Good morning,

I buy plant for a group of county road and waterway authorities. Our crews still cut steep banks on foot with brushcutters, and falls are our worst injury record. We are preparing a tender for a remote-controlled tracked slope mower for rough grass and light scrub, 400 machines a year.

It must work on banks of 40 degrees, facing up, down or across. It mows along the bank; climbs last two minutes at most. We want a nominal 800 mm cut, a cutting height set from the transmitter between 30 and 130 mm, and at least 4 km/h on level ground. Blade tips must stay under 96.5 m/s, the usual mower limit. A full tank should last an hour and a half at full load.

Our trailers take 1,400 mm of width and 1,300 mm of length, and the machine has to pass under guard rails at 700 mm. Ready to work, it may weigh 320 kg. If the radio drops out, drive and ignition must cut within a second and the machine must stay where it is on the bank. A bystander must also be able to stop it at the machine.

Our depots stock one 452 cc vertical-shaft petrol engine, so please use it: 25.4 mm shaft, 80 mm long, with a 6.35 mm key, and four M10 holes on a 254 mm circle. The track drives must run on 24 V, to suit our chargers.

The builder is a sheet-metal and welding shop. There is no money for press dies or moulds. Bids that pass our tests are ranked on price, so think of a mid-priced machine that our own fitters can repair.

Regards,
Plant purchasing

## Design

## What a 40-degree bank asks

I set myself 1,240 × 1,100 × 640 mm and 250 kg. The pieces add up to about 285 kg fuelled, so I size everything for 285 kg.

- Pull up the bank: 285 × 9.81 × sin 40° = 1,800 N.
- Rolling drag, taken as 5% of the load on the ground: about 110 N.
- Weight on one track: 285 × 9.81 / 2 = 1,400 N, and three times that in a jolt.

## Where the heavy things go

| Choice | Taken | Set aside | Why |
|---|---|---|---|
| Deck | between the tracks | ahead of them | an 800 circle plus 943 of track is over 1,700 long; the limit is 1,300 |
| Engine | on the deck, driving the knives directly | on the body, with a belt to the deck | the deck moves 130 mm, and a belt would have to keep its line and tension over that |
| Lift | four parallel cranks | deck hinged at one end | a hinge 493 from the knives' centre tilts the cutting circle by about 210 mm over that travel |
| Sprocket | high, 341 above ground | low, at idler height | a low gearmotor would stand in the deck's space; here the raised deck's lift cranks pass under it with 4 mm to spare |
| Batteries | in the nose | in the tail | in the tail, 12 kg moves back 0.9 m and the centre of mass about 38 mm, toward tipping on a climb |

The price of the second choice is a lift that carries about 900 N, engine included.

## Drive, lift and cutter against their loads

| Axis | Needs | Has |
|---|---|---|
| Each track | (1,800 + 110) × 0.105 / 2 = 100 N m | 125 N m rated, 200 peak |
| Each track, parked | 1,800 × 0.105 / 2 = 94 N m | brake 12 × 28 = 336 N m |
| Each actuator | 450 N × 183 / 55.6 = 1.48 kN, at the lowest cut with the nose down a 40° bank | 2 kN, self-locking |
| Actuator stroke | 60.5 mm | 65 mm |
| Engine | generator about 8 N m at the crankshaft, the rest for cutting | about 30 N m, somewhat below 2,280 rpm |

The drives are bought 24 V, 1,500 W brushless gearmotors with 28:1 reduction and spring-applied brakes, which close when power goes. Eleven sprocket teeth on a 60 mm track pitch give 0.66 m a turn.

Idlers and rollers each run on two 6204 bearings. With the machine on two diagonal idlers, a 3 g jolt puts 4.2 kN on one wheel, or 2.1 kN a bearing.

No shaft can join the left and right cranks: the crankcase stands in the way at the rear pair, and the batteries at the front pair. The deck itself ties the two sides.

## Knives on a 25.4 mm shaft

Four swinging knives give way to a stone, where a rigid bar would pass the whole blow to the crankshaft. Their corners run at 399 mm radius, so 2,280 rpm gives 95.3 m/s. Each 0.33 kg knife pulls about 6 kN on its bolt (0.33 × 0.32 × 239²), hence shoulder bolts in 42CrMo4.

A V-belt on 140 and 71 mm pulleys drives the 28 V, 50 A generator at about 4,500 rpm.

## Petrol across a slope

A flat tank strands its fuel at the low end. This one is a funnel whose inner floors fall at 46 degrees to a central sump. Across 40 degrees, the shallow outer end on the low side and the bottom of the funnel hold back about an eighth of 7.2 litres.

## A frame that the tracks try to twist

Each track stands 89 mm outboard of its side plate, so its share of weight twists that plate by 1,400 × 0.089 = 124 N m. A 4 mm plate alone is limp in twist. A closed 50 × 20 × 3 sill inside it would carry the whole twist at 124,000 / (2 × 799 × 3) = 26 MPa away from its holes, or 78 MPa at 3 g. Across a 40° bank, the side pull at the ground, 304 mm below the sills' middle, adds up to 1,800 × 0.304 / 2 = 274 N m a side, or 57 MPa; the joints still have to be worked out for it. The sills end in a cross tube at the nose and in doublers at the drives. Gussets carry the track beams' load up to them.

## Pieces and how they are made

At 400 a year without dies, laser-cut and folded sheet is the rule, with bend radii of one thickness.

| Pieces | Material | Process |
|---|---|---|
| Side plates, bulkhead, beams, brackets, gussets | S355MC, 3, 4 and 6 mm | laser, brake, weld, powder coat |
| Deck | S235, 4 and 6 mm | laser, brake, weld, powder coat |
| Nose tube, sills | S355 tube | sawn, drilled where needed |
| Lift links | S235 channel | sawn, drilled |
| Hood, tail cover, tank, belt guards | DC01, 1.5 and 2 mm | laser, brake; hood also rolled |
| Vent meshes | DC01, 1 mm | turret punched |
| Idlers, rollers | cast iron | sand cast, turned |
| Sprockets | ductile iron | sand cast with teeth and draft; bored, broached |
| Axles, pins, cutter hub | C45 | turned |
| Knife carrier; knives | S355; 450 HB wear steel | laser; knife edges ground |
| Pulleys | 6061-T6 | turned, hard anodised |
| Skirts | natural rubber | laser cut |

Eight wheels a machine make 3,200 castings a year, enough to pay for simple patterns.

Tracks, engine, gearmotors, actuators, generator, batteries and switchgear are bought.

## Cables and hoses

Controller, contactor and fuse block stand on the bulkhead, in a fan-cooled tail. Two 35 mm² feeders run from the batteries along the right side plate. Leads to the deck pass through one tied grommet and hang in loops long enough for the lowest cut. The fuel hose also hangs free between body and deck.

## Assembly and service

The body is welded and coated, then gets wheels, gearmotors and tracks. The deck is completed on the floor, and a hoist lowers the body over it. Pivot pins, links and actuators follow, then tank, electrics, tail cover and hood.

For service, the hood comes off with ten screws and rests on four pins meanwhile. The knife carrier comes off with four bolts, leaving the hub on the shaft. The belt guard is in two halves, so it comes off past the hub.

## Check against the brief

| Target | Result | Verdict |
|---|---|---|
| 40° banks | torque 100 of 125 N m; tips backward at an estimated 48.6° with the deck at the top; across, 621 mm to the tread's edge against 616 of height keeps it upright to 45°; nose-down tipping isn't worked out yet; grip must reach tan 40° = 0.84, or the tracks need spikes; the engine's oil supply at 40° is unconfirmed, and its maker must be asked | to be tested |
| Two-minute climbs | 100 A net at rated torque takes 3.3 Ah of 20 | to be tested |
| 800 mm nominal cut | 798 mm swept | 2 mm short of nominal; knives 1 mm longer would mend it, at 95.5 m/s |
| Rough grass, light scrub | 30 − 8 = 22 N m left for the knives | to be tested |
| Height 30 to 130 mm | 20 to 150 mm of travel; the transmitter isn't in the model yet, nor are position sensors on the actuators | travel met; setting by radio to be worked out |
| 4 km/h on the level | 107 rpm × 0.66 m × 60 / 1,000 = 4.2 km/h at the motors' rated speed | met |
| Tips under 96.5 m/s | 95.3 m/s at 2,280 rpm; the limit comes at 2,309 rpm, so the governor's no-load speed decides; unloaded, an engine usually gains more than these 29 rpm, so 2,280 is the no-load setting, made before the first run, at some loss of cutting power | to be tested |
| 1.5 h a tank | 6.3 l / 3.4 l/h = 1.9 h, at an assumed 350 g/kWh | to be tested |
| 1,400 × 1,300 × 700 mm | 1,256 × 1,165 × 616 mm, with the deck at its lowest and so farthest forward; over my own width and length | met |
| 320 kg | about 285 kg, over my own 250 | to be weighed |
| Radio loss: cut within 1 s, hold | failsafe receiver, spring brakes | to be tested |
| Stop at the machine | button on the tail panel cuts drives and ignition; the knives run down | missed, until a knife brake is in and the stop is timed |
| Stocked engine, 24 V drives | shaft 25.4 × 80, key 6.35, four M10 on 254; 24 V gearmotors; I assume a 24 V starter and choke | met, but the buyer must confirm the starter and choke |
| Mid price | – | not costed |

Weak spots, all still open:

- The knives run down after the ignition is cut, so the stop at the machine is missed. The crankshaft must get a spring-applied brake that closes with the ignition cut; as pulley and hub fill the 80 mm shaft, it must grip the hub from outside, and its torque and mounting have to be worked out.
- At full rated torque the batteries last only about 6 minutes, so the buyer must say how soon one climb follows another.
- The tracks flatten uncut grass beside each pass. If the next pass leaves it lying, the knives need lifting wings.
- I estimate local peaks of 230 MPa in the body at 3 g, and S235 would yield at 235. So the body's sheet is S355MC, which still folds at one thickness, and its tube S355, for 355 / 230 = 1.5, at a higher price for steel and with clinched studs and nuts made for harder sheet. The welds at these peaks get strain gauges first, also to judge their fatigue, which the stronger steel doesn't help.

The model below doesn't have the knife brake, and I won't release it before that is in.

design.py (build123d, millimetres) builds the pieces and their assembly, and ends with product, the parts list, where each made piece names the folder of its shop programs. Its other words: bodies: what moves as one, the first standing still; joins: how the copies of a body hold; joints: a tree, each at 0 in the pose drawn; loops: pins that close a linkage; couples: gears, screws, belts and cables; rolls: how it runs on the floor; cables: drawn only; order: each copy with the way it comes from, and how far; show: about six seconds of the product at work; along: threaded on before the wire is fixed; yearly: how many are made in a year; spec: the ratings, loads, sizes and flows of such a product; drives: what moves each axis. Part 1 of 4:

FILE: design.py
"""Remote-controlled tracked slope mower: 452 cc engine, 800 mm cut, 24 V track drives.

x runs across to the machine's left, the nose points to -y, and the ground is z = 0.
The large panels of the body have the machine's origin; all other pieces have their own.
"""
from functools import cache
from math import acos, asin, atan2, cos, degrees, dist, hypot, pi, radians, sin, sqrt, tan

from build123d import *


# ---- Sheet gauges and screw holes; each bend has an inside radius of one thickness
PLATE, PANEL, SKIN, LUG, COVER_T = 4, 3, 2, 6, 1.5
CLEAR = {3: 3.4, 4: 4.5, 5: 5.5, 6: 6.6, 8: 9, 10: 11, 12: 13}
PITCH = {3: 0.5, 4: 0.7, 5: 0.8, 6: 1, 8: 1.25, 10: 1.5, 12: 1.75}
SIDES = (1, -1)  # left, right
LEAD_IN = 0.5  # chamfer of bores and shaft ends

# ---- Body
BODY_X, BODY_TOP = 466, 585  # outer face and top of the side plates
INNER_X = BODY_X - PLATE
NOSE_Y, CHIN_Z, THROAT_Y = -555, 279, -366
RAIL_W, RAIL_H, RELIEF = 28, 18, 4  # the rail's lip is short enough to clear the punch
BULKHEAD_Y, FLOOR_Z, BACK_LOW = 352, 279, 322
BAY_END = BULKHEAD_Y - LUG
TAIL_Y, TAIL_ANGLE, TAIL_LEN = 462, 35, 96  # the tail is folded inward
BACK_Y, BACK_TOP, BACK_X = 545, 497, 404
BACK_SCREWS = [(x, BACK_LOW + 22) for x in (-380, 0, 380)]
SHELF_X = 532
GUSSET_YS, FRONT_GUSSET_Y, GUSSET_TOP = (-164, 107, 316), -341, 321
BOX_H, MEMBER_W, SILL_W, BOX_T = 50, 30, 20, 3  # box tubes across the nose and along the side plates
MEMBER_Y, BOX_Z, SILL_X = -518, CHIN_Z + BOX_H / 2, INNER_X - SILL_W
MEMBER_BACK = MEMBER_Y + MEMBER_W / 2
PLUG_WELD, PLUG_WELD_SIZE = (-507, 327), (20, 4.4)
KNEE_FOOT, KNEE_W, KNEE_LOW, KNEE_TOP = 22, 110, 258, 380
CAP_H, CAP_TOE, CAP_LAND = 160, 4, 4  # the plate across the sill's rear end, and its land for the weld
TIE_HOLE, TIE_HOLE_D, SILL_HOLE = (-481, 301), 16, 17
DRAINS, DRAIN_D = [(s * 440, 440) for s in SIDES], 6  # in the tail's floor
AIR_SLOTS, AIR_SLOT, AIR_SLOT_PITCH, AIR_SLOT_Z, MAT = 15, (56, 5), 16, FLOOR_Z + 50, (250, 70, 10)
SEAL, SEAL_SQUEEZE = 8, 2.4  # foam under the tail cover's side edges
SIDE_VENT_Y, SIDE_VENT_TOP, SIDE_VENT_LEN, SIDE_VENT_H, SIDE_VENT_BAR = 87, 544, 168, 49, 32
FAN_Y, FAN_Z, FAN, FAN_DEEP, FAN_PITCH, FAN_COVER_T = 409, 447, 92, 25, 82.5, 7  # 92 mm fan frame
SOCKET_Y, SOCKET_Z, SOCKET_PITCH, SOCKET_D = 420, 540, 42, 22

# ---- Hood: two short flats and a rolled arc between the brow and the bay
HOOD_X = INNER_X - 0.5
BROW, HOOD_END, HOOD_CHIN = (NOSE_Y + 2, 456), (-172, BODY_TOP - 2), 302
HOOD_R, HOOD_SWEEP = 880, 23.8
HOOD_SLOPE = degrees(atan2(HOOD_END[1] - BROW[1], HOOD_END[0] - BROW[0]))
HOOD_LEG = dist(BROW, HOOD_END) / 2 / cos(radians(HOOD_SWEEP / 2))
HOOD_FLAT = HOOD_LEG - HOOD_R * tan(radians(HOOD_SWEEP / 2))
BROW_SLOPE = HOOD_SLOPE + HOOD_SWEEP / 2
HOOD_SCREW_RUNS, NOSE_SCREW_ZS, HOOD_SCREW_IN = (64, 215, 367), (347, 429), 10
CHEEK_T, CHEEK_DEEP = 6, 23  # one diameter of thread for the M6 screws
REST_RUNS, REST_IN, REST_D, REST_LEN = (110, 320), 17, 8, 10  # pins on which the hood lies while it is unbolted
VENTS = {  # kind: (distance from the brow to its middle, depth, copies at x)
    "brow": (58, 48, (0,)), "large": (127, 87, (-190, 190)), "middle": (233, 43, (0,)),
    "third": (235, 43, (-210, 210)), "second": (300, 43, (-210, 210)), "first": (365, 43, (-210, 210))}
BROW_VENT_W, LARGE_VENT_W, MIDDLE_VENT_W, SLOT_VENT_W = 300, 148, 224, 148
MESH_T, MESH_LAP, MESH_HOLE, MESH_PITCH = 1, 9, 4, 6
LAMP_X, LAMP_Z, LAMP_W, LAMP_H = 232, 367, 150, 78
LAMP_PITCH, LAMP_STUD = 80, 12

# ---- Tracks, 150 x 60 x 37
TRACK_X, TRACK_W, LINKS = 553, 150, 37
BAND, TREAD, CORD = 14, 14, 9  # band, tread lugs, and the steel cords' distance from the inside
HORN_X, HORN_H, TOOTH_HOLE = 24, 26, 18
IDLER_D, ROLLER_D, RIM_W = 156, 126, 30  # the rims run on the band to either side of the teeth's holes
IDLER_YS, ROLLER_YS = (-388, 343), (-143, 78)
IDLER_Z, ROLLER_Z = TREAD + BAND + IDLER_D / 2, TREAD + BAND + ROLLER_D / 2
DRIVE_Y, DRIVE_Z = 209, 341
TEETH, ROOT_R, TIP_R, TOOTH_W, SPROCKET_HUB = 11, 96, 109, 16, 36
BEAM_W, BEAM_TOP, BEAM_BOTTOM, BEAM_YS, BEAM_BACK_YS = 74, 144, 70, (-442, 393), (-395, 352)
SHELF_Z = BEAM_TOP + PLATE
ADJUST, WHEEL_SLOT = 40, RIM_W + 8
LUG_YS, LUG_SIZE, ROD_OFF = (-287, 257), 34, 18
BLOCK_TAB, ROD_LEN = 30, 110
BEARING_D, BEARING_OD, BEARING_W, WHEEL_HUB = 20, 47, 14, 40  # 6204-2RS
AXLE_LEN, AXLE_THREAD = BEAM_W - 2 * PLATE - 0.4, 20
SEAT_D = BEARING_OD - 0.02  # N7, as the outer ring turns under the load

# ---- Track gearmotors
DRIVE_BOLTS = [(DRIVE_Y + 35 * a, DRIVE_Z + 93 * b) for b in (-1, 1) for a in (-1, 1)]
NECK_D, NECK_SLOT, DRIVE_SHAFT, DRIVE_KEY = 40, 60, 25, (8, 7, 32)  # key DIN 6885
DOUBLER_YS, DOUBLER_ZS, MOUNT_X = (95, BAY_END), (200, 480), INNER_X - PLATE
STAGES = ((12, 63), (10.5, 56))  # pinion and wheel radii of the output and the motor stage: 28 to 1
LAY_Z = sum(STAGES[0])
MOTOR_Z = LAY_Z + sum(STAGES[1])
CASE_X, CASE_W, MOTOR_LEN, BRAKE_LEN = -64, 50, 120, 43  # from the flange's face
MOTOR_LEAN, TERMINALS_AT = 30, (0, 73, -6)  # the case leans forward on its flange, clear of the tank; where the leads leave the motor

# ---- Deck and cutter
DECK_Y, DECK_Z, DECK_X, DECK_HALF, DECK_DEEP, DECK_R = -55, 180, 442, 493, 110, 760
DECK_SIDE = DECK_HALF - DECK_R + sqrt(DECK_R ** 2 - (DECK_X - 2 * PLATE) ** 2)
RIM_T, RIM_H, SKIRT_T, SKIRT_H, SKIRT_ARC, FLAPS = 6, 36, 4, 112, 70, 9
STRIP_H, STRIPS, STRIP_BOLTS, SKIRT_BOLT_Z = 26, 3, 6, -14
SKIRT_TOP, SKIRT_HOLE, SKIRT_SLIT = -1, 7, 3
SKIRT_STEP, RIM_ARC, STRIP_ARC = SKIRT_ARC / (STRIPS * STRIP_BOLTS), SKIRT_ARC - 0.4, SKIRT_ARC / STRIPS - 0.25
ENGINE_PCD, CRANK_D, CRANK_LEN, CRANK_KEY = 254, 25.4, 80, 6.35  # ride-on mower engine face, 1 inch keyed shaft
CUT_W, CUT_NOW, CUT_RANGE = 800, 78, (20, 150)
KNIFE_T, KNIFE_W, KNIFE_R, KNIFE_BEVEL, KNIFE_EDGE, KNIFE_LAND, KNIFE_PIVOT = 5, 60, 270, 30, 85, 0.4, 18
KNIFE_LEN = int(sqrt((CUT_W / 2) ** 2 - (KNIFE_W / 2) ** 2)) - KNIFE_R
CARRIER_Z, CARRIER_T, CARRIER_PCD = CUT_NOW + KNIFE_T + 1, 6, 82
HUB_D, HUB_FLANGE, HUB_FLANGE_T, HUB_PILOT, CUTTER_WASHER_T = 50, 110, 14, 5, 8
BELT_Z, BELT_W, BELT_H, BELT_TOP, GROOVE = 150, 11, 8, 3.3, 12  # A section and its ISO 4183 groove; the width is that at the datum line
ENGINE_GROOVE, GENERATOR_GROOVE = 38, 34  # ISO 4183 angles for datum diameters over and up to 118
PULLEY_W, ENGINE_PD, GENERATOR_PD, ENGINE_PULLEY_LEN, GENERATOR_PULLEY_LEN = 20, 140, 71, 32, 26
PULLEY_Z = BELT_Z - PULLEY_W / 2
HUB_LEN = PULLEY_Z - CARRIER_Z - CARRIER_T
GENERATOR_OFF, GENERATOR_SHAFT, GENERATOR_KEY, GENERATOR_THREAD = 247, 17, (5, 5, 16), 19
GENERATOR_EARS, EAR_T = 156, 8
# The belt drive has axes of its own: y runs from the crankshaft to the generator, which stands on the engine's right
BELT_TURN, SLIDE, SLIDE_T, SLIDE_RUN, SLIDE_BOLTS = 90, (240, 150), 10, 24, [(105 * a, 45 * b) for a in SIDES for b in SIDES]
NUT_PAD, NUT_PAD_T = 32, 8
TONGUE_Y, DRAW_GAP, DRAW_Z = 100, 18, SLIDE_T + NUT_PAD / 2  # the draw bolt's nut pad on the slide, and its lug on the deck
PAN_X, PAN_YS, PAN_DEEP, PAN_WING = 127, (-130, 325), 60, 31
BELT_PAN_BOLTS, PULLEY_PAN_BOLTS = ([(144 * s, y) for s in SIDES for y in ys] for ys in ((85, 285), (-35,)))
PAN_BOLTS, PAN_END_BOLTS = BELT_PAN_BOLTS + PULLEY_PAN_BOLTS, [(72 * s, -147) for s in SIDES]

# ---- Deck lift: on each side two bell cranks, a link and an actuator
PIVOT_YS, PIVOT_Z, LIFT_X = (-436, 28), 315, 422
ARM, ARM_DROOP, LEVER, LEVER_LEAN, CRANK_T = 190, 31, 80, 19, 8
PIVOT_D, PIVOT_HOLE, PIN_D, PIN_HOLE, FORK = 16, 16.3, 10, 10.3, 24
BUSH_OD, BUSH_LEN, BUSH_FLANGE, BUSH_FLANGE_T = 22, 16, 28, 3  # the bush is sold 0.035 to 0.056 over size (s7), for an H7 bore
CRANK_HUB_D, EYE_D, EYE_R, LUG_FOOT = 34, 16, 15, 46
BRACKET_X, ANCHOR_X, BRACKET_OFF, BRACKET_H, STAY_LEN = 401, 405, 40, 36, 100
END_PLAY, GRIP_PLAY, CLIP_PLAY = 0.5, 0.8, 0.1
PIVOT_CLIP, LINK_CLIP = (12, 23, 1.3), (8, 16, 1)  # E-clips: groove, outside, thickness
CRANK_HUB_X = BRACKET_X + PLATE + END_PLAY + BUSH_FLANGE_T
CRANK_HUB_LEN = SILL_X - END_PLAY - BUSH_FLANGE_T - CRANK_HUB_X
LINK, LINK_TOP, LINK_END, PUSH_OFF = FORK + 2 * PANEL, 20, 18, (116, 66)  # channel 30 x 30 x 3
ANCHOR = (-53, 450)  # the actuator's rear pin
ANCHOR_BOLT, PUSH_BOLT, BOLT_THREAD, THICK_WASHER = 90, 60, 26, 4  # M10, DIN 931: the plain shanks reach through eyes and forks
ROD_D, TUBE_D, FILTER_AT = 25, 36, (-36, -32, 165)

# ---- Tank and electrics
TANK_X, TANK_Y, TANK_W, TANK_TOP, TANK_T = 428, 308, 72, 583, 1.5
TANK_FLOOR = ((TANK_X, -48), (200, -88), (20, -273))  # below the top: a funnel, which keeps its outlet under petrol across a slope of 45 degrees
FILLER_X, FILLER_D, FILLER_BORE, FILLER_H, FILLER_THREAD = 378, 52, 44, 24, 12
TANK_BOLTS = [(s * x, z) for s in SIDES for x, z in ((395, 551), (45, 385))]
OUTLET_Z, OUTLET_D, OUTLET_H, OUTLET_SPIGOT, PIPE_D, PIPE_PITCH = TANK_FLOOR[-1][1] + 13, 20, 12, 14, 9.728, 0.907  # G1/8
HOSE_D, HOSE_BORE, HOSE_END, STEM_R = 11, 6, 14, 3.3  # fuel hose, its length on a barb, and the stems of filter and carburettor
SADDLE_AT = (ANCHOR[0] + 24, ANCHOR[1] - 24)  # holds the hose on the left anchor bracket
# The batteries stand in the nose, where they keep the machine from tipping backward on a climb
BATTERY, BATTERY_X, POLE_AT = (181, 77, 167), 90.7, (70, 22)  # 12 V 20 Ah case
TRAY_X, TRAY_W, TRAY_Z, TRAY_LIP, TRAY_WALL = 330, BATTERY[1] + 4 * PANEL + 1, CHIN_Z + 2, 42, 150
TRAY_Y = MEMBER_BACK + TRAY_W / 2
STRAP_Y, STRAP_X, STRAP_W, STRAP_BOLT_X = -14, 185, 26, 204  # on the tray
MAIN_FUSE_X, MAIN_FUSE_PITCH = -275, 70  # on the tray
PAD_T, PAD_FITTED = 6, 4  # foam under the strap
WALL_Y = BULKHEAD_Y + PANEL  # rear face of the bulkhead
FOOT_T, POST_H, LUG_H = 3, 54, 49  # feet of the switchgear, its posts, and the cable lugs on them
CONTROLLER_AT, CONTROLLER_HOLES = (0, 510), [(72 * a, 45 * b) for a in SIDES for b in SIDES]
MOTOR_PLUG_XS, SUPPLY_PLUG_Y, PLUG_H = (9, 24, 39, 54), 20, 26  # on the controller: three phases and the sensors of each motor; plus and minus
BOARD_AT, BOARD, BOARD_T, STANDOFF = (275, 500), (210, 110), 1.6, 10
PLUGS = {"supply": (-85, -46), "lift": (-34, -46), "lamps": (15, -46), "contactor": (33, -46), "engine": (68, -46),
         "fans": (-75, 47), "stop": (-52, 47), "buttons": (-20, 47), "controller": (34, 47), "receiver": (62, 47)}  # sockets on the control board
BOARD_HOLES = [(x, (BOARD[1] / 2 - 5) * b) for x in (5 - BOARD[0] / 2, 0, BOARD[0] / 2 - 5) for b in SIDES]
RECEIVER_AT, RECEIVER_PITCH, AERIAL_AT, AERIAL_THREAD = (125, 555), 60, (325, 400), 12
CONTACTOR_AT, CONTACTOR_PITCH, CONTACT_X, FUSES_AT, FUSES_PITCH = (-180, 526), 70, 14, (-310, 500), 144
FUSE_POSTS = {"plus in": (48, 26), "plus out": (-48, 26), "minus in": (48, -26), "minus": (0, -26), "minus out": (-48, -26),
              "generator": (36, 0), "starter": (12, 0), "socket": (-12, 0), "control": (-36, 0)}  # two bus bars, and the fused ways between them
GROMMET, LARGE_GROMMET, SNOUT_LEN, CLINCH_HOLE = (20, 15), (30, 24), 11, 6.4  # hole and bore
MOTOR_WAY, FRONT_WAY, FEED_WAY, DECK_WAY = (405, 405), (441, 546), (415, 496), (200, 335)  # the cables' ways through the bulkhead
GROMMETS = [(s * FRONT_WAY[0], FRONT_WAY[1]) for s in SIDES]
LARGE_GROMMETS = [(s * x, z) for s, (x, z) in ((1, MOTOR_WAY), (-1, MOTOR_WAY), (-1, FEED_WAY), (-1, DECK_WAY))]
CONDUIT_D, CLIP_YS, CLIP_Z = 7, (SIDE_VENT_Y, -140), 525  # the lamps' conduit and its clips
FEEDER_D, FEEDER_CLIP_YS = 12, (-270, -100, SIDE_VENT_Y, 235)  # the batteries' cables along the right side plate
PANEL_RUN, METER_X, ROCKER_X, STOP_X, BUTTON_XS = 58, 0, -90, -170, (-245, -315, -385)
METER_CUT, ROCKER_CUT, STOP_HOLE, BUTTON_HOLE = (45.5, 26.5), (22.2, 30.2), 22.3, 19.2

UP = (Align.CENTER, Align.CENTER, Align.MIN)
DOWN = (Align.CENTER, Align.CENTER, Align.MAX)


# ======================================================================== geometry
def polar(r, angle, origin=(0, 0)):
    return origin[0] + r * cos(radians(angle)), origin[1] + r * sin(radians(angle))


def at(origin, z=(0, 0, 1), x=None):
    """The place at origin whose z and x axes point as given."""
    return Location(Plane(origin, x_dir=x or ((0, 1, 0) if z[0] else (1, 0, 0)), z_dir=z))


def outline(*path, on=Plane.XY):
    """A face through corners (u, v) or (u, v, radius). A number between two corners bows that side to its radius."""
    corners = [p for p in path if isinstance(p, tuple)]
    with BuildSketch() as sketch:
        with BuildLine():
            start, bow = corners[0], None
            for step in (*path[1:], corners[0]):
                if not isinstance(step, tuple):
                    bow = step
                    continue
                RadiusArc(start[:2], step[:2], bow) if bow else Line(start[:2], step[:2])
                start, bow = step, None
        make_face()
        for radius in sorted({c[2] for c in corners if len(c) == 3 and c[2]}):
            fillet([v for v in sketch.vertices() if any(c[2:] == (radius,) and dist(c[:2], (v.X, v.Y)) < 1e-4 for c in corners)], radius)
    face = sketch.face()
    return on * (face if face.normal_at().Z > 0 else -face)


def folded(t, *path, on=Plane.XY):
    """The section of a bent sheet that lies to the left of path. A third number is that bend's inside radius."""
    points = [Vector(*p[:2]) for p in path]
    ways = [(b - a).normalized() for a, b in zip(points, points[1:])]
    near, far = [], []
    for k, p in enumerate(points):
        a, b = ways[max(k - 1, 0)], ways[min(k, len(ways) - 1)]
        q = p + Vector(-a.Y - b.Y, a.X + b.X) * (t / (1 + a.dot(b)))
        r, turn = (*path[k], t)[2], a.cross(b).Z
        radii = (0, 0) if abs(turn) < 1e-9 else (r + t, r) if turn > 0 else (r, r + t)
        near.append((p.X, p.Y, radii[0]))
        far.append((q.X, q.Y, radii[1]))
    return outline(*near, *far[::-1], on=on)


def tangents(wheels):
    """For wheels (u, v, r) in anticlockwise order: the direction of the outward normal on the run from each to the next."""
    return [degrees(atan2(b[1] - a[1], b[0] - a[0]) - acos((a[2] - b[2]) / dist(a[:2], b[:2])))
            for a, b in zip(wheels, (*wheels[1:], wheels[0]))]


def wrapped(wheels, grow=0.0, on=Plane.XY):
    """The face inside a taut band round wheels (u, v, r), which stand in anticlockwise order."""
    normals = tangents(wheels)
    with BuildSketch() as sketch:
        with BuildLine():
            for k, (a, b) in enumerate(zip(wheels, (*wheels[1:], wheels[0]))):
                ThreePointArc(*[polar(a[2] + grow, normals[k - 1] + (normals[k] - normals[k - 1]) % 360 * f, a) for f in (0, 0.5, 1)])
                Line(polar(a[2] + grow, normals[k], a), polar(b[2] + grow, normals[k], b))
        make_face()
    return on * sketch.face()


def turned(*path):
    """A half section (radius, z) for a revolve about z."""
    return outline(*path, on=Plane.XZ)


def sleeve(outside, bore, length, edge=0.5):
    with BuildPart() as ring:
        Cylinder(outside / 2, length, align=UP)
        Cylinder(bore / 2, length, align=UP, mode=Mode.SUBTRACT)
        if edge:
            chamfer(ring.edges().filter_by(GeomType.CIRCLE), edge)
    return ring.part


def bore_through(places, d, depth):
    """Holes of diameter d along the z axis of each place, depth to either side."""
    with Locations(*places):
        Cylinder(d / 2, 2 * depth, mode=Mode.SUBTRACT)


def hood_point(run, under=0.0):
    """(y, z, slope) at that distance from the brow along the hood's arc, under its outer face."""
    centre = polar(HOOD_R, BROW_SLOPE - 90, polar(HOOD_FLAT, BROW_SLOPE, BROW))
    slope = BROW_SLOPE - degrees((run - HOOD_FLAT) / HOOD_R)
    return *polar(HOOD_R - under, slope + 90, centre), slope


def on_hood(x, run, under=0.0):
    y, z, slope = hood_point(run, under)
    return Location((x, y, z), (slope, 0, 0))


HOOD_SCREWS = [(BROW[0] + HOOD_SCREW_IN + 1, z) for z in NOSE_SCREW_ZS] + [hood_point(s, HOOD_SCREW_IN)[:2] for s in HOOD_SCREW_RUNS]
HOOD_RESTS = [hood_point(run, REST_IN)[:2] for run in REST_RUNS]
HOOD_KNEE = polar(HOOD_LEG, BROW_SLOPE, BROW)
PANEL_TOP = (TAIL_Y + 2, BODY_TOP)
PANEL_SLOPE = degrees(atan2(BACK_TOP - BODY_TOP, BACK_Y - PANEL_TOP[0]))
FAN_SCREWS = [(FAN_Y + a * FAN_PITCH / 2, FAN_Z + b * FAN_PITCH / 2) for a in SIDES for b in SIDES]
SOCKET_SCREWS = [(SOCKET_Y + a * SOCKET_PITCH / 2, SOCKET_Z) for a in SIDES]
ARM_TIP, LEVER_TIP = polar(ARM, -ARM_DROOP), polar(LEVER, 90 - LEVER_LEAN)
HANGER_H = PIVOT_Z + ARM_TIP[1] - DECK_Z
LINK_AT = (PIVOT_YS[0] + LEVER_TIP[0], PIVOT_Z + LEVER_TIP[1])
LINK_SPAN = PIVOT_YS[1] - PIVOT_YS[0]
PUSH_AT = (LINK_AT[0] + PUSH_OFF[0], LINK_AT[1] + PUSH_OFF[1])
ACTUATOR_LEN = dist(ANCHOR, PUSH_AT)
ACTUATOR_WAY = (0, (PUSH_AT[0] - ANCHOR[0]) / ACTUATOR_LEN, (PUSH_AT[1] - ANCHOR[1]) / ACTUATOR_LEN)
TRACK_WHEELS = [(IDLER_YS[0], IDLER_Z, IDLER_D / 2), (IDLER_YS[1], IDLER_Z, IDLER_D / 2), (DRIVE_Y, DRIVE_Z, ROOT_R)]
SKIRT_ANGLES = [(k + 0.5) * SKIRT_STEP - SKIRT_ARC / 2 for k in range(STRIPS * STRIP_BOLTS)]
SLIT_ANGLES = [(k / FLAPS - 0.5) * SKIRT_ARC for k in range(1, FLAPS)]
ENGINE_BOLTS = [polar(ENGINE_PCD / 2, 45 + 90 * k) for k in range(4)]
CARRIER_BOLTS = [polar(CARRIER_PCD / 2, 45 + 90 * k) for k in range(4)]


def on_panel(x, run=PANEL_RUN):
    """A place on the sloping control panel; its y axis points down the slope."""
    return Location((x, *polar(run, PANEL_SLOPE, PANEL_TOP)), (PANEL_SLOPE, 0, 0))


def crank_turn(cut):
    """Degrees by which the bell cranks turn to reach that cutting height."""
    return ARM_DROOP + degrees(asin((ARM_TIP[1] + cut - CUT_NOW) / ARM))


def stroke(cut):
    """Millimetres by which the actuators run out to reach that cutting height."""
    return dist(ANCHOR, polar(LEVER, 90 - LEVER_LEAN + crank_turn(cut), (PIVOT_YS[0] + PUSH_OFF[0], PIVOT_Z + PUSH_OFF[1]))) - ACTUATOR_LEN


def along_track(links):
    """(y, z, outward direction) on the band's inside, that many links on from the one at the front tip."""
    normals, legs = tangents(TRACK_WHEELS), []
    for k, (a, b) in enumerate(zip(TRACK_WHEELS, (*TRACK_WHEELS[1:], TRACK_WHEELS[0]))):
        legs.append((a, normals[k - 1], radians((normals[k] - normals[k - 1]) % 360) * (a[2] + CORD), True))
        legs.append((a, normals[k], dist(polar(a[2], normals[k], a), polar(b[2], normals[k], b)), False))
    loop = sum(leg[2] for leg in legs)
    run = (radians((180 - normals[-1]) % 360) * (IDLER_D / 2 + CORD) + links * loop / LINKS) % loop
    for wheel, normal, length, bent in legs:
        if run <= length:
            normal += degrees(run / (wheel[2] + CORD)) * bent
            return *polar(0 if bent else run, normal + 90, polar(wheel[2], normal, wheel)), normal
        run -= length


def on_track(links):
    y, z, normal = along_track(links)
    return Location((0, y, z), (normal - 90, 0, 0))


TOOTH_PHASE = min((along_track(k + 0.5) for k in range(LINKS)), key=lambda p: dist(p[:2], polar(ROOT_R, 70, (DRIVE_Y, DRIVE_Z))))[2]


# ======================================================================== body
def side_plate(side):
    """Web with window and vents, a top rail, a shelf for the track beam and the folded tail."""
    web, top, foot = Plane.YZ.offset(INNER_X), BODY_TOP - 2 * PLATE, SHELF_Z + PLATE
    rail = (HOOD_END[0] + RELIEF, BAY_END - RELIEF)
    tail_low, bend_x = FLOOR_Z - 2, INNER_X - PLATE
    tail = Plane((*polar(PLATE, TAIL_ANGLE, (bend_x, TAIL_Y)), 0), x_dir=(*polar(1, 90 + TAIL_ANGLE), 0), z_dir=(*polar(1, TAIL_ANGLE), 0))
    with BuildPart() as plate:
        extrude(outline(
            (NOSE_Y, CHIN_Z, 22), (NOSE_Y, BROW[1] + 1.5, 4), 895, (HOOD_END[0], BODY_TOP),
            (HOOD_END[0], top - 3), (rail[0], top - 3), (rail[0], top), (rail[1], top), (rail[1], top - 3), (BAY_END, top - 3), (BAY_END, BODY_TOP),
            (TAIL_Y, BODY_TOP), (TAIL_Y, tail_low), (BULKHEAD_Y, 213, 20), (BULKHEAD_Y, foot),
            (THROAT_Y, foot), (THROAT_Y, 258, 45), (-465, CHIN_Z, 150), on=web), amount=PLATE)
        extrude(folded(PLATE, (BODY_X, top - 1), (BODY_X, BODY_TOP), (BODY_X - RAIL_W, BODY_TOP), (BODY_X - RAIL_W, BODY_TOP - RAIL_H),
                       on=Plane.XZ.offset(-rail[1])), amount=rail[1] - rail[0])
        extrude(folded(PLATE, (INNER_X, foot + 1), (INNER_X, BEAM_TOP), (SHELF_X, BEAM_TOP), on=Plane.XZ.offset(-BULKHEAD_Y)), amount=BULKHEAD_Y - THROAT_Y)
        revolve(outline((INNER_X, tail_low), (BODY_X, tail_low), (BODY_X, BODY_TOP), (INNER_X, BODY_TOP), on=Plane.XZ.offset(-TAIL_Y)),
                axis=Axis((bend_x, TAIL_Y, 0), (0, 0, 1)), revolution_arc=TAIL_ANGLE)
        extrude(outline((0, tail_low), (TAIL_LEN, BACK_LOW, 4), (TAIL_LEN, BACK_TOP, 4), (0, BODY_TOP), on=tail), amount=PLATE)
        # window onto the lift, and the pair of vents
        extrude(outline((-514, 370, 6), (-514, 435, 8), 760, (-301, 524, 12), (-296, 488, 25), (-270, 465, 35), (-233, 462, 9),
                        (-233, 334, 8), (-478, 334, 8), (-487, 365, 18), on=web), amount=PLATE, mode=Mode.SUBTRACT)
        for way in SIDES:
            y = SIDE_VENT_Y + way * SIDE_VENT_BAR / 2
            extrude(outline((y, SIDE_VENT_TOP, 3), (y + way * (SIDE_VENT_LEN - 18), SIDE_VENT_TOP, 4), way * 215, (y, SIDE_VENT_TOP - SIDE_VENT_H, 3), on=web),
                    amount=PLATE, mode=Mode.SUBTRACT)
        with BuildSketch(web):
            with Locations(*HOOD_SCREWS):
                Circle(CLEAR[6] / 2)
            with Locations(*[(y, PIVOT_Z) for y in PIVOT_YS]):
                Circle(PIVOT_HOLE / 2)
            with Locations(TIE_HOLE):
                Circle(TIE_HOLE_D / 2)
            with Locations(ANCHOR):
                Circle(PIN_HOLE / 2)
            with Locations(*DRIVE_BOLTS):
                Circle(CLEAR[8] / 2)
            with Locations((DRIVE_Y, DRIVE_Z - NECK_SLOT / 2)):
                SlotCenterToCenter(NECK_SLOT, NECK_D + 2, rotation=90)
            with Locations(PLUG_WELD):
                Rectangle(*PLUG_WELD_SIZE)
            with Locations(*FAN_SCREWS):
                Circle(CLEAR[4] / 2)
            if side > 0:  # fan inlet and charging socket
                with Locations((FAN_Y, FAN_Z)):
                    Circle(40)
                with Locations((SOCKET_Y, SOCKET_Z)):
                    Circle(SOCKET_D / 2 + 0.25)
                with Locations(*SOCKET_SCREWS):
                    Circle(2)
            else:  # slotted air outlet
                with Locations((FAN_Y, FAN_Z)):
                    Circle(6)
                    with PolarLocations(29, 14):
                        SlotOverall(24, 4.5)
        extrude(amount=PLATE, mode=Mode.SUBTRACT)
        if side < 0:
            mirror(about=Plane.YZ, mode=Mode.REPLACE)
    return plate.part


def make_left_side_plate():
    return side_plate(1)


def make_right_side_plate():
    return side_plate(-1)


def make_drive_doubler():
    """Welded inside the side plate; it leads the track's pull from the gearmotor to the two gussets, and joins the sill to the knee."""
    with BuildPart() as doubler:
        with BuildSketch(Plane.YZ):
            with Locations((sum(DOUBLER_YS) / 2, sum(DOUBLER_ZS) / 2)):
                RectangleRounded(DOUBLER_YS[1] - DOUBLER_YS[0], DOUBLER_ZS[1] - DOUBLER_ZS[0], 20)
            with Locations(*DRIVE_BOLTS):
                Circle(CLEAR[8] / 2, mode=Mode.SUBTRACT)
            with Locations((DRIVE_Y, DRIVE_Z - NECK_SLOT / 2)):
                SlotCenterToCenter(NECK_SLOT, NECK_D + 2, rotation=90, mode=Mode.SUBTRACT)
        extrude(amount=PLATE)
    return doubler.part


def make_track_beam():
    """A channel, open downward, about the track's middle plane. Its legs are bent up to 0.5 wide, so that the wheels slip in; the axle bolts draw them shut."""
    half, web_top = BEAM_W / 2, BEAM_TOP - 3 * PLATE
    with BuildPart() as beam:
        with BuildSketch(Plane.YZ.offset(half - PLATE), Plane.YZ.offset(-half)):
            with Locations((sum(BEAM_YS) / 2, (BEAM_BOTTOM + web_top) / 2)):
                SlotOverall(BEAM_YS[1] - BEAM_YS[0], web_top - BEAM_BOTTOM)
            with Locations(*[(y, ROLLER_Z) for y in ROLLER_YS]):
                Circle(CLEAR[12] / 2, mode=Mode.SUBTRACT)
            with Locations((IDLER_YS[0] - 6, IDLER_Z), (IDLER_YS[1] - 4, IDLER_Z)):
                SlotCenterToCenter(ADJUST, CLEAR[12], mode=Mode.SUBTRACT)
        extrude(amount=PLATE)
        extrude(folded(PLATE, (half, web_top), (half, BEAM_TOP), (-half, BEAM_TOP), (-half, web_top), on=Plane.XZ.offset(-BEAM_BACK_YS[1])),
                amount=BEAM_BACK_YS[1] - BEAM_BACK_YS[0])
        with BuildSketch(Plane.XY.offset(BEAM_TOP)):
            with Locations(*[(0, y) for y in ROLLER_YS]):
                RectangleRounded(WHEEL_SLOT, 112, 10)
            with Locations(*[(0, y) for y in IDLER_YS]):
                RectangleRounded(WHEEL_SLOT, 200, 10)
        extrude(amount=-PLATE, mode=Mode.SUBTRACT)
    return beam.part


def gusset(knee):
    """Stands on the shelf; above the knee it is a narrow rib that the track passes."""
    high = GUSSET_TOP - SHELF_Z
    with BuildPart() as plate:
        extrude(outline((5, 0), (SHELF_X - BODY_X - 2, 0), (SHELF_X - BODY_X - 2, 5), (8, knee, 10), (8, high, 4), (0, high), (0, 5)), amount=LUG / 2, both=True)
    return plate.part


def make_gusset():
    return gusset(132)


def make_front_gusset():
    return gusset(46)


def make_tension_lug():
    with BuildPart() as lug:
        extrude(outline((0, -LUG_SIZE / 2), (LUG_SIZE, -LUG_SIZE / 2, 3), (LUG_SIZE, LUG_SIZE / 2, 3), (0, LUG_SIZE / 2)), amount=LUG / 2, both=True)
        bore_through([(ROD_OFF, 0, 0)], CLEAR[10], LUG)
    return lug.part


def box_tube(wide, on):
    """The section of a box tube that stands on edge."""
    with BuildSketch() as section:
        RectangleRounded(wide, BOX_H, 2 * BOX_T)
        RectangleRounded(wide - 2 * BOX_T, BOX_H - 2 * BOX_T, BOX_T, mode=Mode.SUBTRACT)
    return on * section.face()


def make_front_member():
    with BuildPart() as member:
        extrude(box_tube(MEMBER_W, Plane.YZ), amount=INNER_X, both=True)
    return member.part


SILL_HOLES = [(y, PIVOT_Z - BOX_Z, SILL_HOLE) for y in PIVOT_YS] + [(TIE_HOLE[0], TIE_HOLE[1] - BOX_Z, TIE_HOLE_D)]


def make_sill():
    """Welded along the side plate; its closed section takes the track's twist to the front member and the doubler."""
    with BuildPart() as sill:
        extrude(box_tube(SILL_W, Plane.XZ.offset(-DOUBLER_YS[0])), amount=DOUBLER_YS[0] - MEMBER_BACK)
        for y, z, d in SILL_HOLES:
            bore_through([at((0, y, z), (1, 0, 0))], d, SILL_W)
    return sill.part


def make_sill_cap():
    """Closes the sill's rear end and stands on the doubler, into which its tapers spread the sill's twist. x runs inward."""
    wide, half = MOUNT_X - SILL_X + CAP_LAND, BOX_H / 2 + CAP_LAND
    with BuildPart() as cap:
        extrude(outline((0, -CAP_H / 2), (CAP_TOE, -CAP_H / 2), (wide, -half, 10), (wide, half, 10), (CAP_TOE, CAP_H / 2), (0, CAP_H / 2)), amount=LUG / 2, both=True)
        bore_through([(LUG + DRAIN_D / 2, BOX_T + DRAIN_D / 2 - BOX_H / 2, 0)], DRAIN_D, LUG)  # drains the sill
    return cap.part


def make_knee():
    """Lapped on the bulkhead, it ties the foot of the side plate to it; the deck rises past its narrow leg. x runs inward."""
    low = SHELF_Z + 2 * PLATE
    with BuildPart() as knee:
        extrude(outline((0, low), (KNEE_FOOT - 8, low, 4), (KNEE_FOOT, KNEE_LOW, 12), (KNEE_W, FLOOR_Z + 4, 10), (KNEE_W, FLOOR_Z + 55, 10), (KNEE_FOOT, KNEE_TOP, 10), (0, KNEE_TOP)),
                amount=LUG / 2, both=True)
    return knee.part


def about(centre, offsets):
    return [(centre[0] + u, centre[1] + v) for u, v in offsets]


BOARD_POSTS = about(BOARD_AT, BOARD_HOLES)
WALL_STUDS = {5: about(CONTROLLER_AT, CONTROLLER_HOLES) + [(x + s * pitch / 2, z) for (x, z), pitch in ((CONTACTOR_AT, CONTACTOR_PITCH), (FUSES_AT, FUSES_PITCH)) for s in SIDES],
              4: about(RECEIVER_AT, [(s * RECEIVER_PITCH / 2, 0) for s in SIDES])}
TRAY_STUDS = {6: [(s * STRAP_BOLT_X, STRAP_Y) for s in SIDES], 5: [(MAIN_FUSE_X + s * MAIN_FUSE_PITCH / 2, 0) for s in SIDES]}


def make_bulkhead():
    """Front wall, floor and rear lip of the electrical box in the tail."""
    back, knee = BACK_Y - COVER_T, (TAIL_Y - 2, FLOOR_Z)
    ramp, run = Location((0, *knee), (degrees(atan2(BACK_LOW - FLOOR_Z, back - knee[0])), 0, 0)), dist(knee, (back, BACK_LOW))
    with BuildPart() as wall:
        extrude(folded(PANEL, (BULKHEAD_Y, BODY_TOP - COVER_T), (BULKHEAD_Y, FLOOR_Z), knee, (back, BACK_LOW), (back, BACK_LOW + 34), on=Plane.YZ), amount=INNER_X, both=True)
        for s in SIDES:  # the floor narrows with the tail
            extrude(ramp * outline((s * INNER_X, 2), (s * BACK_X, run - 4), (s * BACK_X, 2 * run), (s * INNER_X, 2 * run)), amount=40, both=True, mode=Mode.SUBTRACT)
        with BuildSketch(Plane.XZ.offset(-WALL_Y)):
            with Locations((0, AIR_SLOT_Z)), GridLocations(AIR_SLOT_PITCH, 1, AIR_SLOTS, 1):
                SlotOverall(*AIR_SLOT, rotation=90)
        extrude(amount=PANEL, mode=Mode.SUBTRACT)
        for d, holes in (*WALL_STUDS.items(), (3, BOARD_POSTS), (GROMMET[0], GROMMETS), (LARGE_GROMMET[0], LARGE_GROMMETS), (CLEAR[8], TANK_BOLTS)):
            bore_through([at((x, WALL_Y, z), (0, 1, 0)) for x, z in holes], d, PANEL)
        bore_through([(x, y, FLOOR_Z) for x, y in DRAINS], DRAIN_D, PANEL)
        bore_through([at((x, back, z), (0, 1, 0)) for x, z in BACK_SCREWS], CLINCH_HOLE, PANEL)
    return wall.part


def make_filter_mat():
    """Covers the bulkhead's air slots."""
    with BuildPart() as mat:
        Box(*MAT, align=UP)
    return mat.part


def bracket(hole, deep):
    """Welded to the sill or the side plate; it carries the inner end of a pin. z is the pin's axis."""
    with BuildPart() as angle:
        extrude(folded(PLATE, (-BRACKET_OFF, deep), (-BRACKET_OFF, 0), (BRACKET_H / 2, 0), on=Plane.XZ), amount=BRACKET_H / 2, both=True)
        fillet(angle.edges().filter_by(Axis.Z).group_by(Axis.X)[-1], 12)
        bore_through([(0, 0, 0)], hole, PLATE)
    return angle.part


def make_pivot_bracket():
    return bracket(PIVOT_HOLE, SILL_X - BRACKET_X)


def make_anchor_bracket():
    return bracket(PIN_HOLE, INNER_X - ANCHOR_X)


def stay(length, deep, toe):
    """Lies level against the leg of a bracket of that depth, and takes the lift's push off that leg."""
    wide = deep - 2 * PLATE
    with BuildPart() as plate:
        extrude(outline((5, 0), (length, 0), (length, toe), (8, wide), (0, wide), (0, 5)), amount=LUG / 2, both=True)
    return plate.part


def make_bracket_stay():
    return stay(STAY_LEN, INNER_X - ANCHOR_X, 8)


def make_rear_stay():
    return stay(STAY_LEN, SILL_X - BRACKET_X, 8)


def make_front_stay():
    """Its far end is welded to the front member."""
    return stay(PIVOT_YS[0] - BRACKET_OFF - MEMBER_BACK, SILL_X - BRACKET_X, 25)


def make_battery_tray():
    """Its lip is welded to the front member, and its wall keeps the engine's heat off the batteries."""
    half = TRAY_W / 2
    with BuildPart() as tray:
        extrude(folded(PANEL, (-half, TRAY_LIP), (-half, 0), (half, 0), (half, TRAY_WALL), on=Plane.YZ), amount=TRAY_X, both=True)
        fillet(tray.edges().filter_by(Axis.Y).group_by(Axis.Z)[-1], 20)
        for d, holes in TRAY_STUDS.items():
            bore_through([(x, y, 0) for x, y in holes], d, PANEL)
    return tray.part


def make_battery_strap():
    high, foot = BATTERY[2] + PAD_FITTED, STRAP_BOLT_X + 12
    with BuildPart() as strap:
        extrude(folded(SKIN, (-foot, 0), (-STRAP_X, 0), (-STRAP_X, high), (STRAP_X, high), (STRAP_X, 0), (foot, 0), on=Plane.XZ), amount=STRAP_W / 2, both=True)
        bore_through([(s * STRAP_BOLT_X, 0, 0) for s in SIDES], CLEAR[6], SKIN)
    return strap.part


def make_battery_pad():
    """Lines the strap, which squeezes it by a third; z = 0 is the strap's underside."""
    with BuildPart() as pad:
        extrude(folded(PAD_T, (STRAP_X, -100), (STRAP_X, 0, 0.5), (-STRAP_X, 0, 0.5), (-STRAP_X, -100), on=Plane.XZ), amount=(STRAP_W - 1) / 2, both=True)
    return pad.part


# ======================================================================== hood and tail cover
def vent_half(kind):
    return {"brow": BROW_VENT_W, "large": LARGE_VENT_W, "middle": MIDDLE_VENT_W}.get(kind, SLOT_VENT_W) / 2, VENTS[kind][1] / 2


def vent(kind, side=1):
    """A hood vent's outline, flat, about its middle."""
    u, v = vent_half(kind)
    if kind == "brow":
        return outline((-u - 8, -v, 3), ((u + 8) ** 2 + 4 * v * v) / (4 * v), (u + 8, -v, 3))
    corners = {"large": ((-u, -v, 14), (u - 22, -v, 14), (u + 2, v, 18), (-u, v, 14)),
               "middle": ((12 - u, -v, 12), (u - 12, -v, 12), (u, v, 9), (-u, v, 9)),
               "third": ((2 - u, -v, 3), (u, -v, 14), (u, v, 14), (44 - u, v, 10))}.get(kind, ((-u, -v, 14), (u, -v, 14), (u, v, 14), (-u, v, 14)))
    return outline(*[(side * a, b, r) for a, b, r in corners])


def make_hood():
    with BuildPart() as hood:
        extrude(folded(SKIN, (HOOD_END[0], HOOD_END[1] - 28), HOOD_END, (*HOOD_KNEE, HOOD_R - SKIN), BROW, (BROW[0], HOOD_CHIN),
                       (BROW[0] + 16, HOOD_CHIN - 16), on=Plane.YZ), amount=HOOD_X, both=True)
        for kind, (run, _, xs) in VENTS.items():
            for x in xs:
                extrude(on_hood(x, run) * vent(kind, -1 if x < 0 else 1), amount=6, both=True, mode=Mode.SUBTRACT)
        for x in (-LAMP_X, LAMP_X):
            bore_through([at((x + s * LAMP_PITCH / 2, BROW[0], LAMP_Z), (0, 1, 0)) for s in SIDES], CLEAR[5], SKIN)
            bore_through([at((x, BROW[0], LAMP_Z), (0, 1, 0))], 13, SKIN)
    return hood.part


def make_hood_cheek():
    """Welded under each edge of the hood, tapped for the side screws, and notched to hang on its two pins."""
    y, deep, end, low = BROW[0] + SKIN, CHEEK_DEEP, 392, HOOD_CHIN + 32
    start = hood_point(5, SKIN + 0.3)[:2]
    with BuildPart() as cheek:
        extrude(outline((y, low), (y, BROW[1] - 5), start, HOOD_R - SKIN, hood_point(end, SKIN + 0.1)[:2], (*hood_point(end, deep)[:2], 5),
                        deep - HOOD_R, (y + deep - SKIN, hood_point(14, deep)[1], 8), (y + deep - SKIN, low, 5), on=Plane.YZ), amount=CHEEK_T)
        with BuildSketch(Plane.YZ):
            with Locations(*[(u, v - deep / 2) for u, v in HOOD_RESTS]):
                SlotCenterToCenter(deep, REST_D + 1, rotation=90)
        extrude(amount=CHEEK_T, mode=Mode.SUBTRACT)
        bore_through([at((0, *p), (1, 0, 0)) for p in HOOD_SCREWS], 6, CHEEK_T)
    return cheek.part


def mesh_rim(kind):
    u, v = (half + MESH_LAP for half in vent_half(kind))
    right = [(u + 13, -v), (u + 13, 14 - v), (66, v)] if kind == "brow" else [(u, -v), (u, v)]
    return right + [(-x, y) for x, y in right[::-1]]


def mesh_holes(kind):
    (u, v), row = vent_half(kind), MESH_PITCH * sin(radians(60))
    field = vent(kind) if kind == "brow" else Face.make_rect(2 * u + 1, 2 * v + 1)
    grid = [((i + j % 2 / 2) * MESH_PITCH, j * row) for j in range(-9, 10) for i in range(-28, 28)]
    return [p for p in grid if field.is_inside((*p, 0))]


def mesh(kind):
    """Perforated sheet behind one vent; the rim stays plain for the welds."""
    holes = [Wire.make_circle(MESH_HOLE / 2, Plane((*p, 0))) for p in mesh_holes(kind)]
    with BuildPart() as sheet:
        extrude(outline(*mesh_rim(kind)).make_holes(holes), amount=-MESH_T)
    return sheet.part


def make_brow_mesh():
    return mesh("brow")


def make_large_mesh():
    return mesh("large")


def make_middle_mesh():
    return mesh("middle")


def make_slot_mesh():
    return mesh("first")


def mesh_places(*kinds):
    """Each mesh is a chord under the hood's arc."""
    inside = HOOD_R - SKIN
    return [on_hood(x, VENTS[k][0], HOOD_R - sqrt(inside ** 2 - (VENTS[k][1] / 2 + MESH_LAP) ** 2)) for k in kinds for x in VENTS[k][2]]

def make_tail_cover():
    """Hooks over the bulkhead; top, control panel and back in one sheet."""
    front, slope, half = BULKHEAD_Y - COVER_T - 2, dist(PANEL_TOP, (BACK_Y, BACK_TOP)), INNER_X - 1
    with BuildPart() as cover:
        extrude(folded(COVER_T, (BACK_Y, BACK_LOW), (BACK_Y, BACK_TOP), PANEL_TOP, (front, BODY_TOP), (front, BODY_TOP - 16), on=Plane.YZ), amount=half, both=True)
        for s in SIDES:
            extrude(on_panel(0, 0) * outline((s * half, 1), (s * (BACK_X - 1), slope - 2), (s * (BACK_X - 1), 300), (s * half, 300)), amount=200, both=True, mode=Mode.SUBTRACT)
        for x, cut in ((METER_X, METER_CUT), (ROCKER_X, ROCKER_CUT)):
            with Locations(on_panel(x)):
                Box(*cut, 2 * COVER_T, mode=Mode.SUBTRACT)
        bore_through([on_panel(STOP_X)], STOP_HOLE, COVER_T)
        bore_through([on_panel(x) for x in BUTTON_XS], BUTTON_HOLE, COVER_T)
        bore_through([at((x, BACK_Y, z), (0, 1, 0)) for x, z in BACK_SCREWS], CLEAR[5], COVER_T)
        bore_through([(*AERIAL_AT, BODY_TOP)], CLEAR[AERIAL_THREAD], COVER_T)
    return cover.part


def cover_seal(side):
    """Stuck under the cover's edge, from the bulkhead to the floor's lip; the side plate squeezes it."""
    path, edge = ((BACK_Y, BACK_LOW + 36), (BACK_Y, BACK_TOP), PANEL_TOP, (WALL_Y, BODY_TOP)), INNER_X + SEAL_SQUEEZE
    bend = (edge, TAIL_Y + (PLATE + SEAL_SQUEEZE) * tan(radians(TAIL_ANGLE / 2)))
    with BuildPart() as seal:
        extrude(folded(COVER_T + SEAL, *[(*p, 1) for p in path], on=Plane.YZ), amount=BODY_X)
        extrude(folded(COVER_T, *path, on=Plane.YZ), amount=BODY_X, mode=Mode.SUBTRACT)
        extrude(folded(SEAL, (edge, BULKHEAD_Y), (*bend, 1), polar(2 * TAIL_LEN, 90 + TAIL_ANGLE, bend)), amount=BODY_TOP, mode=Mode.INTERSECT)
        if side < 0:
            mirror(about=Plane.YZ, mode=Mode.REPLACE)
    return seal.part


def make_left_cover_seal():
    return cover_seal(1)


def make_right_cover_seal():
    return cover_seal(-1)


# ======================================================================== fuel tank, with its origin in the middle of its top
def tank_wall(top):
    """The outline of the front and the back, up to that height."""
    left = [(x, z, r) for (x, z), r in zip(TANK_FLOOR, (2 * TANK_T, TANK_T, 2 * TANK_T))]
    return outline((TANK_X, top), *left, *[(-x, z, r) for x, z, r in left[::-1]], (-TANK_X, top), on=Plane.XZ)


def make_tank_top():
    """Top and front in one sheet."""
    y = TANK_W / 2
    with BuildPart() as top:
        extrude(folded(TANK_T, (y, 0), (-y, 0), (-y, TANK_FLOOR[-1][1]), on=Plane.YZ), amount=TANK_X, both=True)
        extrude(tank_wall(0), amount=y, both=True, mode=Mode.INTERSECT)
        bore_through([(FILLER_X, 0, 0)], FILLER_BORE + 4.4, TANK_T)
        bore_through([at((0, -y, OUTLET_Z), (0, 1, 0))], OUTLET_SPIGOT + 0.4, TANK_T)
    return top.part


def make_tank_back():
    with BuildPart() as back:
        extrude(tank_wall(-TANK_T), amount=TANK_T / 2, both=True)
    return back.part


def make_tank_bottom():
    """One strip from end to end, between the front and the back; two corners are cut for the top's bend."""
    path = [(TANK_X, -TANK_T), *TANK_FLOOR]
    with BuildPart() as bottom:
        extrude(folded(TANK_T, *[(-x, z) for x, z in path], *path[::-1], on=Plane.XZ), amount=TANK_W / 2 - TANK_T, both=True)
        fillet(bottom.edges().filter_by(Axis.X).group_by(Axis.Z)[-1].group_by(Axis.Y)[0], TANK_T)
    return bottom.part


def make_filler_neck():
    """Thread M52 x 2 for the cap, above a relief."""
    r, bore, land = FILLER_D / 2, FILLER_BORE / 2, FILLER_H - FILLER_THREAD
    with BuildPart() as neck:
        revolve(turned((bore, -3), (bore + 2, -3), (bore + 2, 0), (r, 0), (r, land - 4), (r - 1.5, land - 4), (r - 1.5, land), (r, land),
                       (r, FILLER_H - 1.5), (r - 1.5, FILLER_H), (bore, FILLER_H)))
    return neck.part


def make_tank_outlet():
    """A boss, tapped G1/8 for the fuel tap; its spigot stands above the sediment."""
    r = OUTLET_D / 2
    with BuildPart() as boss:
        revolve(turned((PIPE_D / 2, -3), (OUTLET_SPIGOT / 2, -3), (OUTLET_SPIGOT / 2, 0), (r, 0), (r, OUTLET_H - 1), (r - 1, OUTLET_H), (PIPE_D / 2, OUTLET_H)))
    return boss.part


# ======================================================================== undercarriage
def wheel(d, stock=0.0):
    """A cast disc with rim and hub; with stock, the solid casting before it is turned."""
    r, hub, rim, web = d / 2 + stock, WHEEL_HUB / 2 + stock, RIM_W / 2, 3.5
    half = [(29, hub), (30.5, web, 3), (d / 2 - 8, web, 3), (d / 2 - 6, rim, 1.5)]
    half += [(r - 0.5, rim)] if stock else [(r - 1, rim), (r, rim - 1)]
    with BuildPart() as disc:
        revolve(turned((0, hub), *half, *([(r, 0)] if stock else []), *[(p[0], -p[1], *p[2:]) for p in half[::-1]], (0, -hub)))
        if not stock:
            Cylinder(BEARING_OD / 2 - 3, WHEEL_HUB, mode=Mode.SUBTRACT)
            for s in SIDES:
                revolve(turned((0, s * hub), (SEAT_D / 2 + 0.5, s * hub), (SEAT_D / 2, s * (hub - 0.5)), (SEAT_D / 2, s * (hub - BEARING_W)), (0, s * (hub - BEARING_W))),
                        mode=Mode.SUBTRACT)
    return disc.part


def make_idler():
    return wheel(IDLER_D)


def make_roller():
    return wheel(ROLLER_D)


def make_axle():
    with BuildPart() as axle:
        Cylinder(BEARING_D / 2 - 0.01, AXLE_LEN)
        chamfer(axle.edges().filter_by(GeomType.CIRCLE), 1)
        Cylinder(6, AXLE_LEN, mode=Mode.SUBTRACT)  # tapped M12 from both ends
        Cylinder(6.5, AXLE_LEN - 2 * AXLE_THREAD - 8)
        Cylinder(5.1, AXLE_LEN, mode=Mode.SUBTRACT)
    return axle.part


def make_bearing_spacer():
    return sleeve(26, BEARING_D + 0.2, WHEEL_HUB - 2 * BEARING_W, 0.3)


def make_axle_sleeve():
    return sleeve(26, BEARING_D + 0.2, (BEAM_W - WHEEL_HUB) / 2 - PLATE, 0.3)


def make_tension_block():
    """Lies under the axle bolt; the rod is welded to its tab."""
    with BuildPart() as block:
        extrude(folded(PLATE, (-LUG_SIZE / 2, 0), (BLOCK_TAB, 0), (BLOCK_TAB, 29), on=Plane.XZ), amount=LUG_SIZE / 2 - 1, both=True)
        bore_through([(0, 0, 0)], CLEAR[12], PLATE)
    return block.part


def toothed(shrink):
    """The sprocket's outline, drawn in by shrink for the draft."""
    path = []
    for k in range(TEETH):
        a, root, tip = 360 / TEETH * k, 8.2 - 0.5 * shrink, 3.6 - 0.5 * shrink
        path += [(*polar(ROOT_R - shrink, a - root), 4), (*polar(TIP_R - shrink, a - tip), 4), (*polar(TIP_R - shrink, a + tip), 4),
                 (*polar(ROOT_R - shrink, a + root), 4), shrink - ROOT_R]
    return outline(*path)


def opening(grow):
    return outline((*polar(36 - grow, -24 - grow), 8), (*polar(72 + grow, -40 - grow), 12), -72 - grow, (*polar(72 + grow, 40 + grow), 12), (*polar(36 - grow, 24 + grow), 8))


def sprocket(stock=0.0):
    """Cast with draft from its middle plane; with stock, the solid casting before it is bored."""
    rim, web, hub = TOOTH_W / 2, 4.5, SPROCKET_HUB / 2 + stock
    with BuildPart() as gear:
        loft([toothed(0), Pos(0, 0, rim) * toothed(0.4)], ruled=True)
        revolve(turned((0, web), (77, web, 3), (81, rim + 1), (0, rim + 1)), mode=Mode.SUBTRACT)
        revolve(turned((0, 0), (28, 0), (28, web), (24.5, web, 3), (23, hub), (0, hub)))
        for k in range(3):  # three openings, each with a bead along its spokes
            turn = Rot(0, 0, 120 * k + 195)
            loft([turn * Pos(0, 0, web - 0.5) * opening(10), turn * Pos(0, 0, rim - 1) * opening(4)], ruled=True)
            loft([turn * opening(0), turn * Pos(0, 0, rim) * opening(0.5)], ruled=True, mode=Mode.SUBTRACT)
        mirror(about=Plane.XY)
        if not stock:
            keyed_bore(DRIVE_SHAFT, DRIVE_KEY, -hub, hub)
    return gear.part


def make_sprocket():
    return sprocket()


def make_track():
    """Rubber on steel cords and links, drawn as fitted: two rows of tread, two rows of horns, a hole for each tooth."""
    crown = ((-25, 10), (-14, 10), (-8, 3), (8, 3), (14, 10), (25, 10), (25, -1), (12, -4), (7, -11), (-7, -11), (-12, -4), (-25, -1))
    base = ((-31, 22), (-13, 22), (-7, 16), (7, 16), (13, 22), (31, 22), (31, -16), (15, -19), (9, -24), (-9, -24), (-15, -19), (-31, -16))
    with BuildPart() as link:
        for s in SIDES:
            loft([Pos(s * 43, 0, BAND - 4) * outline(*base), Pos(s * 43, 0, BAND + TREAD) * outline(*crown)], ruled=True)
            with BuildSketch(Plane((s * HORN_X, 0, 3))):
                Rectangle(16, 24)
            with BuildSketch(Plane((s * HORN_X, 0, -HORN_H))):
                Rectangle(8, 8)
            loft(ruled=True)
    with BuildPart() as hole:
        extrude(outline((-20, -4), (20, -4), (8, BAND + 1), (-8, BAND + 1), on=Plane.YZ), amount=TOOTH_HOLE / 2, both=True)
    with BuildPart() as track:
        extrude(wrapped(TRACK_WHEELS, BAND, Plane.YZ), amount=TRACK_W / 2, both=True)
        extrude(wrapped(TRACK_WHEELS, 0, Plane.YZ), amount=TRACK_W / 2, both=True, mode=Mode.SUBTRACT)
        with Locations(*[on_track(k + 0.5) for k in range(LINKS)]):
            add(hole.part, mode=Mode.SUBTRACT, clean=False)
        with Locations(*[on_track(k) for k in range(LINKS)]):
            add(link.part, clean=False)
    return track.part


# ---- The gearmotor, bought whole. Its origin is on the output axis in the flange's face; z points outboard, y up.
SHOULDER = TRACK_X - SPROCKET_HUB / 2 - MOUNT_X
GEAR_MID = CASE_X - CASE_W / 2
MOTOR_FACE = CASE_X - CASE_W


def make_gearbox_flange():
    with BuildPart() as flange:
        with BuildSketch():
            RectangleRounded(100, 214, 14)
        extrude(amount=-12)
        Cylinder(30, -CASE_X, align=DOWN)
        Cylinder(NECK_D / 2, SHOULDER - 8, align=UP)
        bore_through([(0, 0, 0)], 30.1, SHOULDER)
        bore_through([(y - DRIVE_Y, z - DRIVE_Z, 0) for y, z in DRIVE_BOLTS], 8, 12)
    return flange.part


def make_gearbox_case():
    lobes = [(0, 0, 70), (0, MOTOR_Z, 62)]
    with BuildPart() as case:
        extrude(wrapped(lobes, on=Plane.XY.offset(CASE_X)), amount=-CASE_W)
        fillet(case.edges().group_by(Axis.Z)[-1], 6)
        extrude(wrapped(lobes, -6, Plane.XY.offset(CASE_X - 6)), amount=12 - CASE_W, mode=Mode.SUBTRACT)
        with Locations((0, 0, MOTOR_FACE + 2)):
            Cylinder(15.05, CASE_W, align=UP, mode=Mode.SUBTRACT)
        bore_through([(0, LAY_Z, GEAR_MID)], 15.1, CASE_W / 2 - 2)
        bore_through([(0, MOTOR_Z, MOTOR_FACE)], 22, 8)
    return case.part


def keyseat(shaft, key, z):
    """Cuts the seat for a key (width, height, length) whose middle is at z, on the +x side of a shaft."""
    with Locations((shaft / 2 - key_depth(key), 0, z)):
        Box(key[1], key[0], key[2], align=(Align.MIN, Align.CENTER, Align.CENTER), mode=Mode.SUBTRACT)


def key_depth(key):
    return round(0.58 * key[1], 1)


def make_gearbox_shaft():
    with BuildPart() as shaft:
        end = SHOULDER + SPROCKET_HUB - 1
        revolve(turned((0, MOTOR_FACE + 2.2), (15, MOTOR_FACE + 2.2), (15, GEAR_MID + 1), (STAGES[0][1] - 0.3, GEAR_MID + 1), (STAGES[0][1] - 0.3, CASE_X - 6.2), (15, CASE_X - 6.2),
                       (15, SHOULDER), (DRIVE_SHAFT / 2 - 0.01, SHOULDER), (DRIVE_SHAFT / 2 - 0.01, end - 1), (DRIVE_SHAFT / 2 - 1, end), (6, end), (6, end + 20), (5, end + 21), (0, end + 21)))
        keyseat(DRIVE_SHAFT, DRIVE_KEY, SHOULDER + SPROCKET_HUB / 2)
    return shaft.part


def make_gearbox_layshaft():
    with BuildPart() as shaft:
        Cylinder(7.5, CASE_W - 4.4)
        Cylinder(STAGES[0][0] - 0.3, CASE_W / 2 - 6.2, align=UP)
        with Locations((0, 0, -1)):
            Cylinder(STAGES[1][1] - 0.3, CASE_W / 2 - 7.2, align=DOWN)
    return shaft.part


def make_drive_motor():
    """Finned stator case; z = 0 is its face on the gearbox."""
    with BuildPart() as motor:
        Cylinder(53, MOTOR_LEN, align=DOWN)
        with Locations((0, 0, -7), (0, 0, 7 - MOTOR_LEN)):
            Cylinder(60, 14)
        with Locations((0, 0, -MOTOR_LEN / 2)), PolarLocations(56, 28):
            Box(10, 3.5, MOTOR_LEN - 28)
        with Locations(TERMINALS_AT), Locations((0, -4, 0)):  # terminal box
            Box(36, 36, 34, align=DOWN)
        with Locations((0, 0, -MOTOR_LEN / 2)):
            Cylinder(31, MOTOR_LEN - 24, mode=Mode.SUBTRACT)
            Cylinder(7.05, MOTOR_LEN, mode=Mode.SUBTRACT)
    return motor.part


def make_drive_rotor():
    with BuildPart() as rotor:
        with Locations((0, 0, 8)):
            Cylinder(7, MOTOR_LEN + BRAKE_LEN, align=DOWN)
            Cylinder(STAGES[1][0] - 0.3, CASE_W / 2 - 10, align=UP)
        with Locations((0, 0, -MOTOR_LEN / 2)):
            Cylinder(30.5, MOTOR_LEN - 24.4)
    return rotor.part


def make_drive_brake():
    with BuildPart() as brake:
        Cylinder(51.5, BRAKE_LEN, align=DOWN)
        fillet(brake.edges().sort_by(Axis.Z)[0], 6)
        Cylinder(7.05, BRAKE_LEN - 5, align=DOWN, mode=Mode.SUBTRACT)
    return brake.part
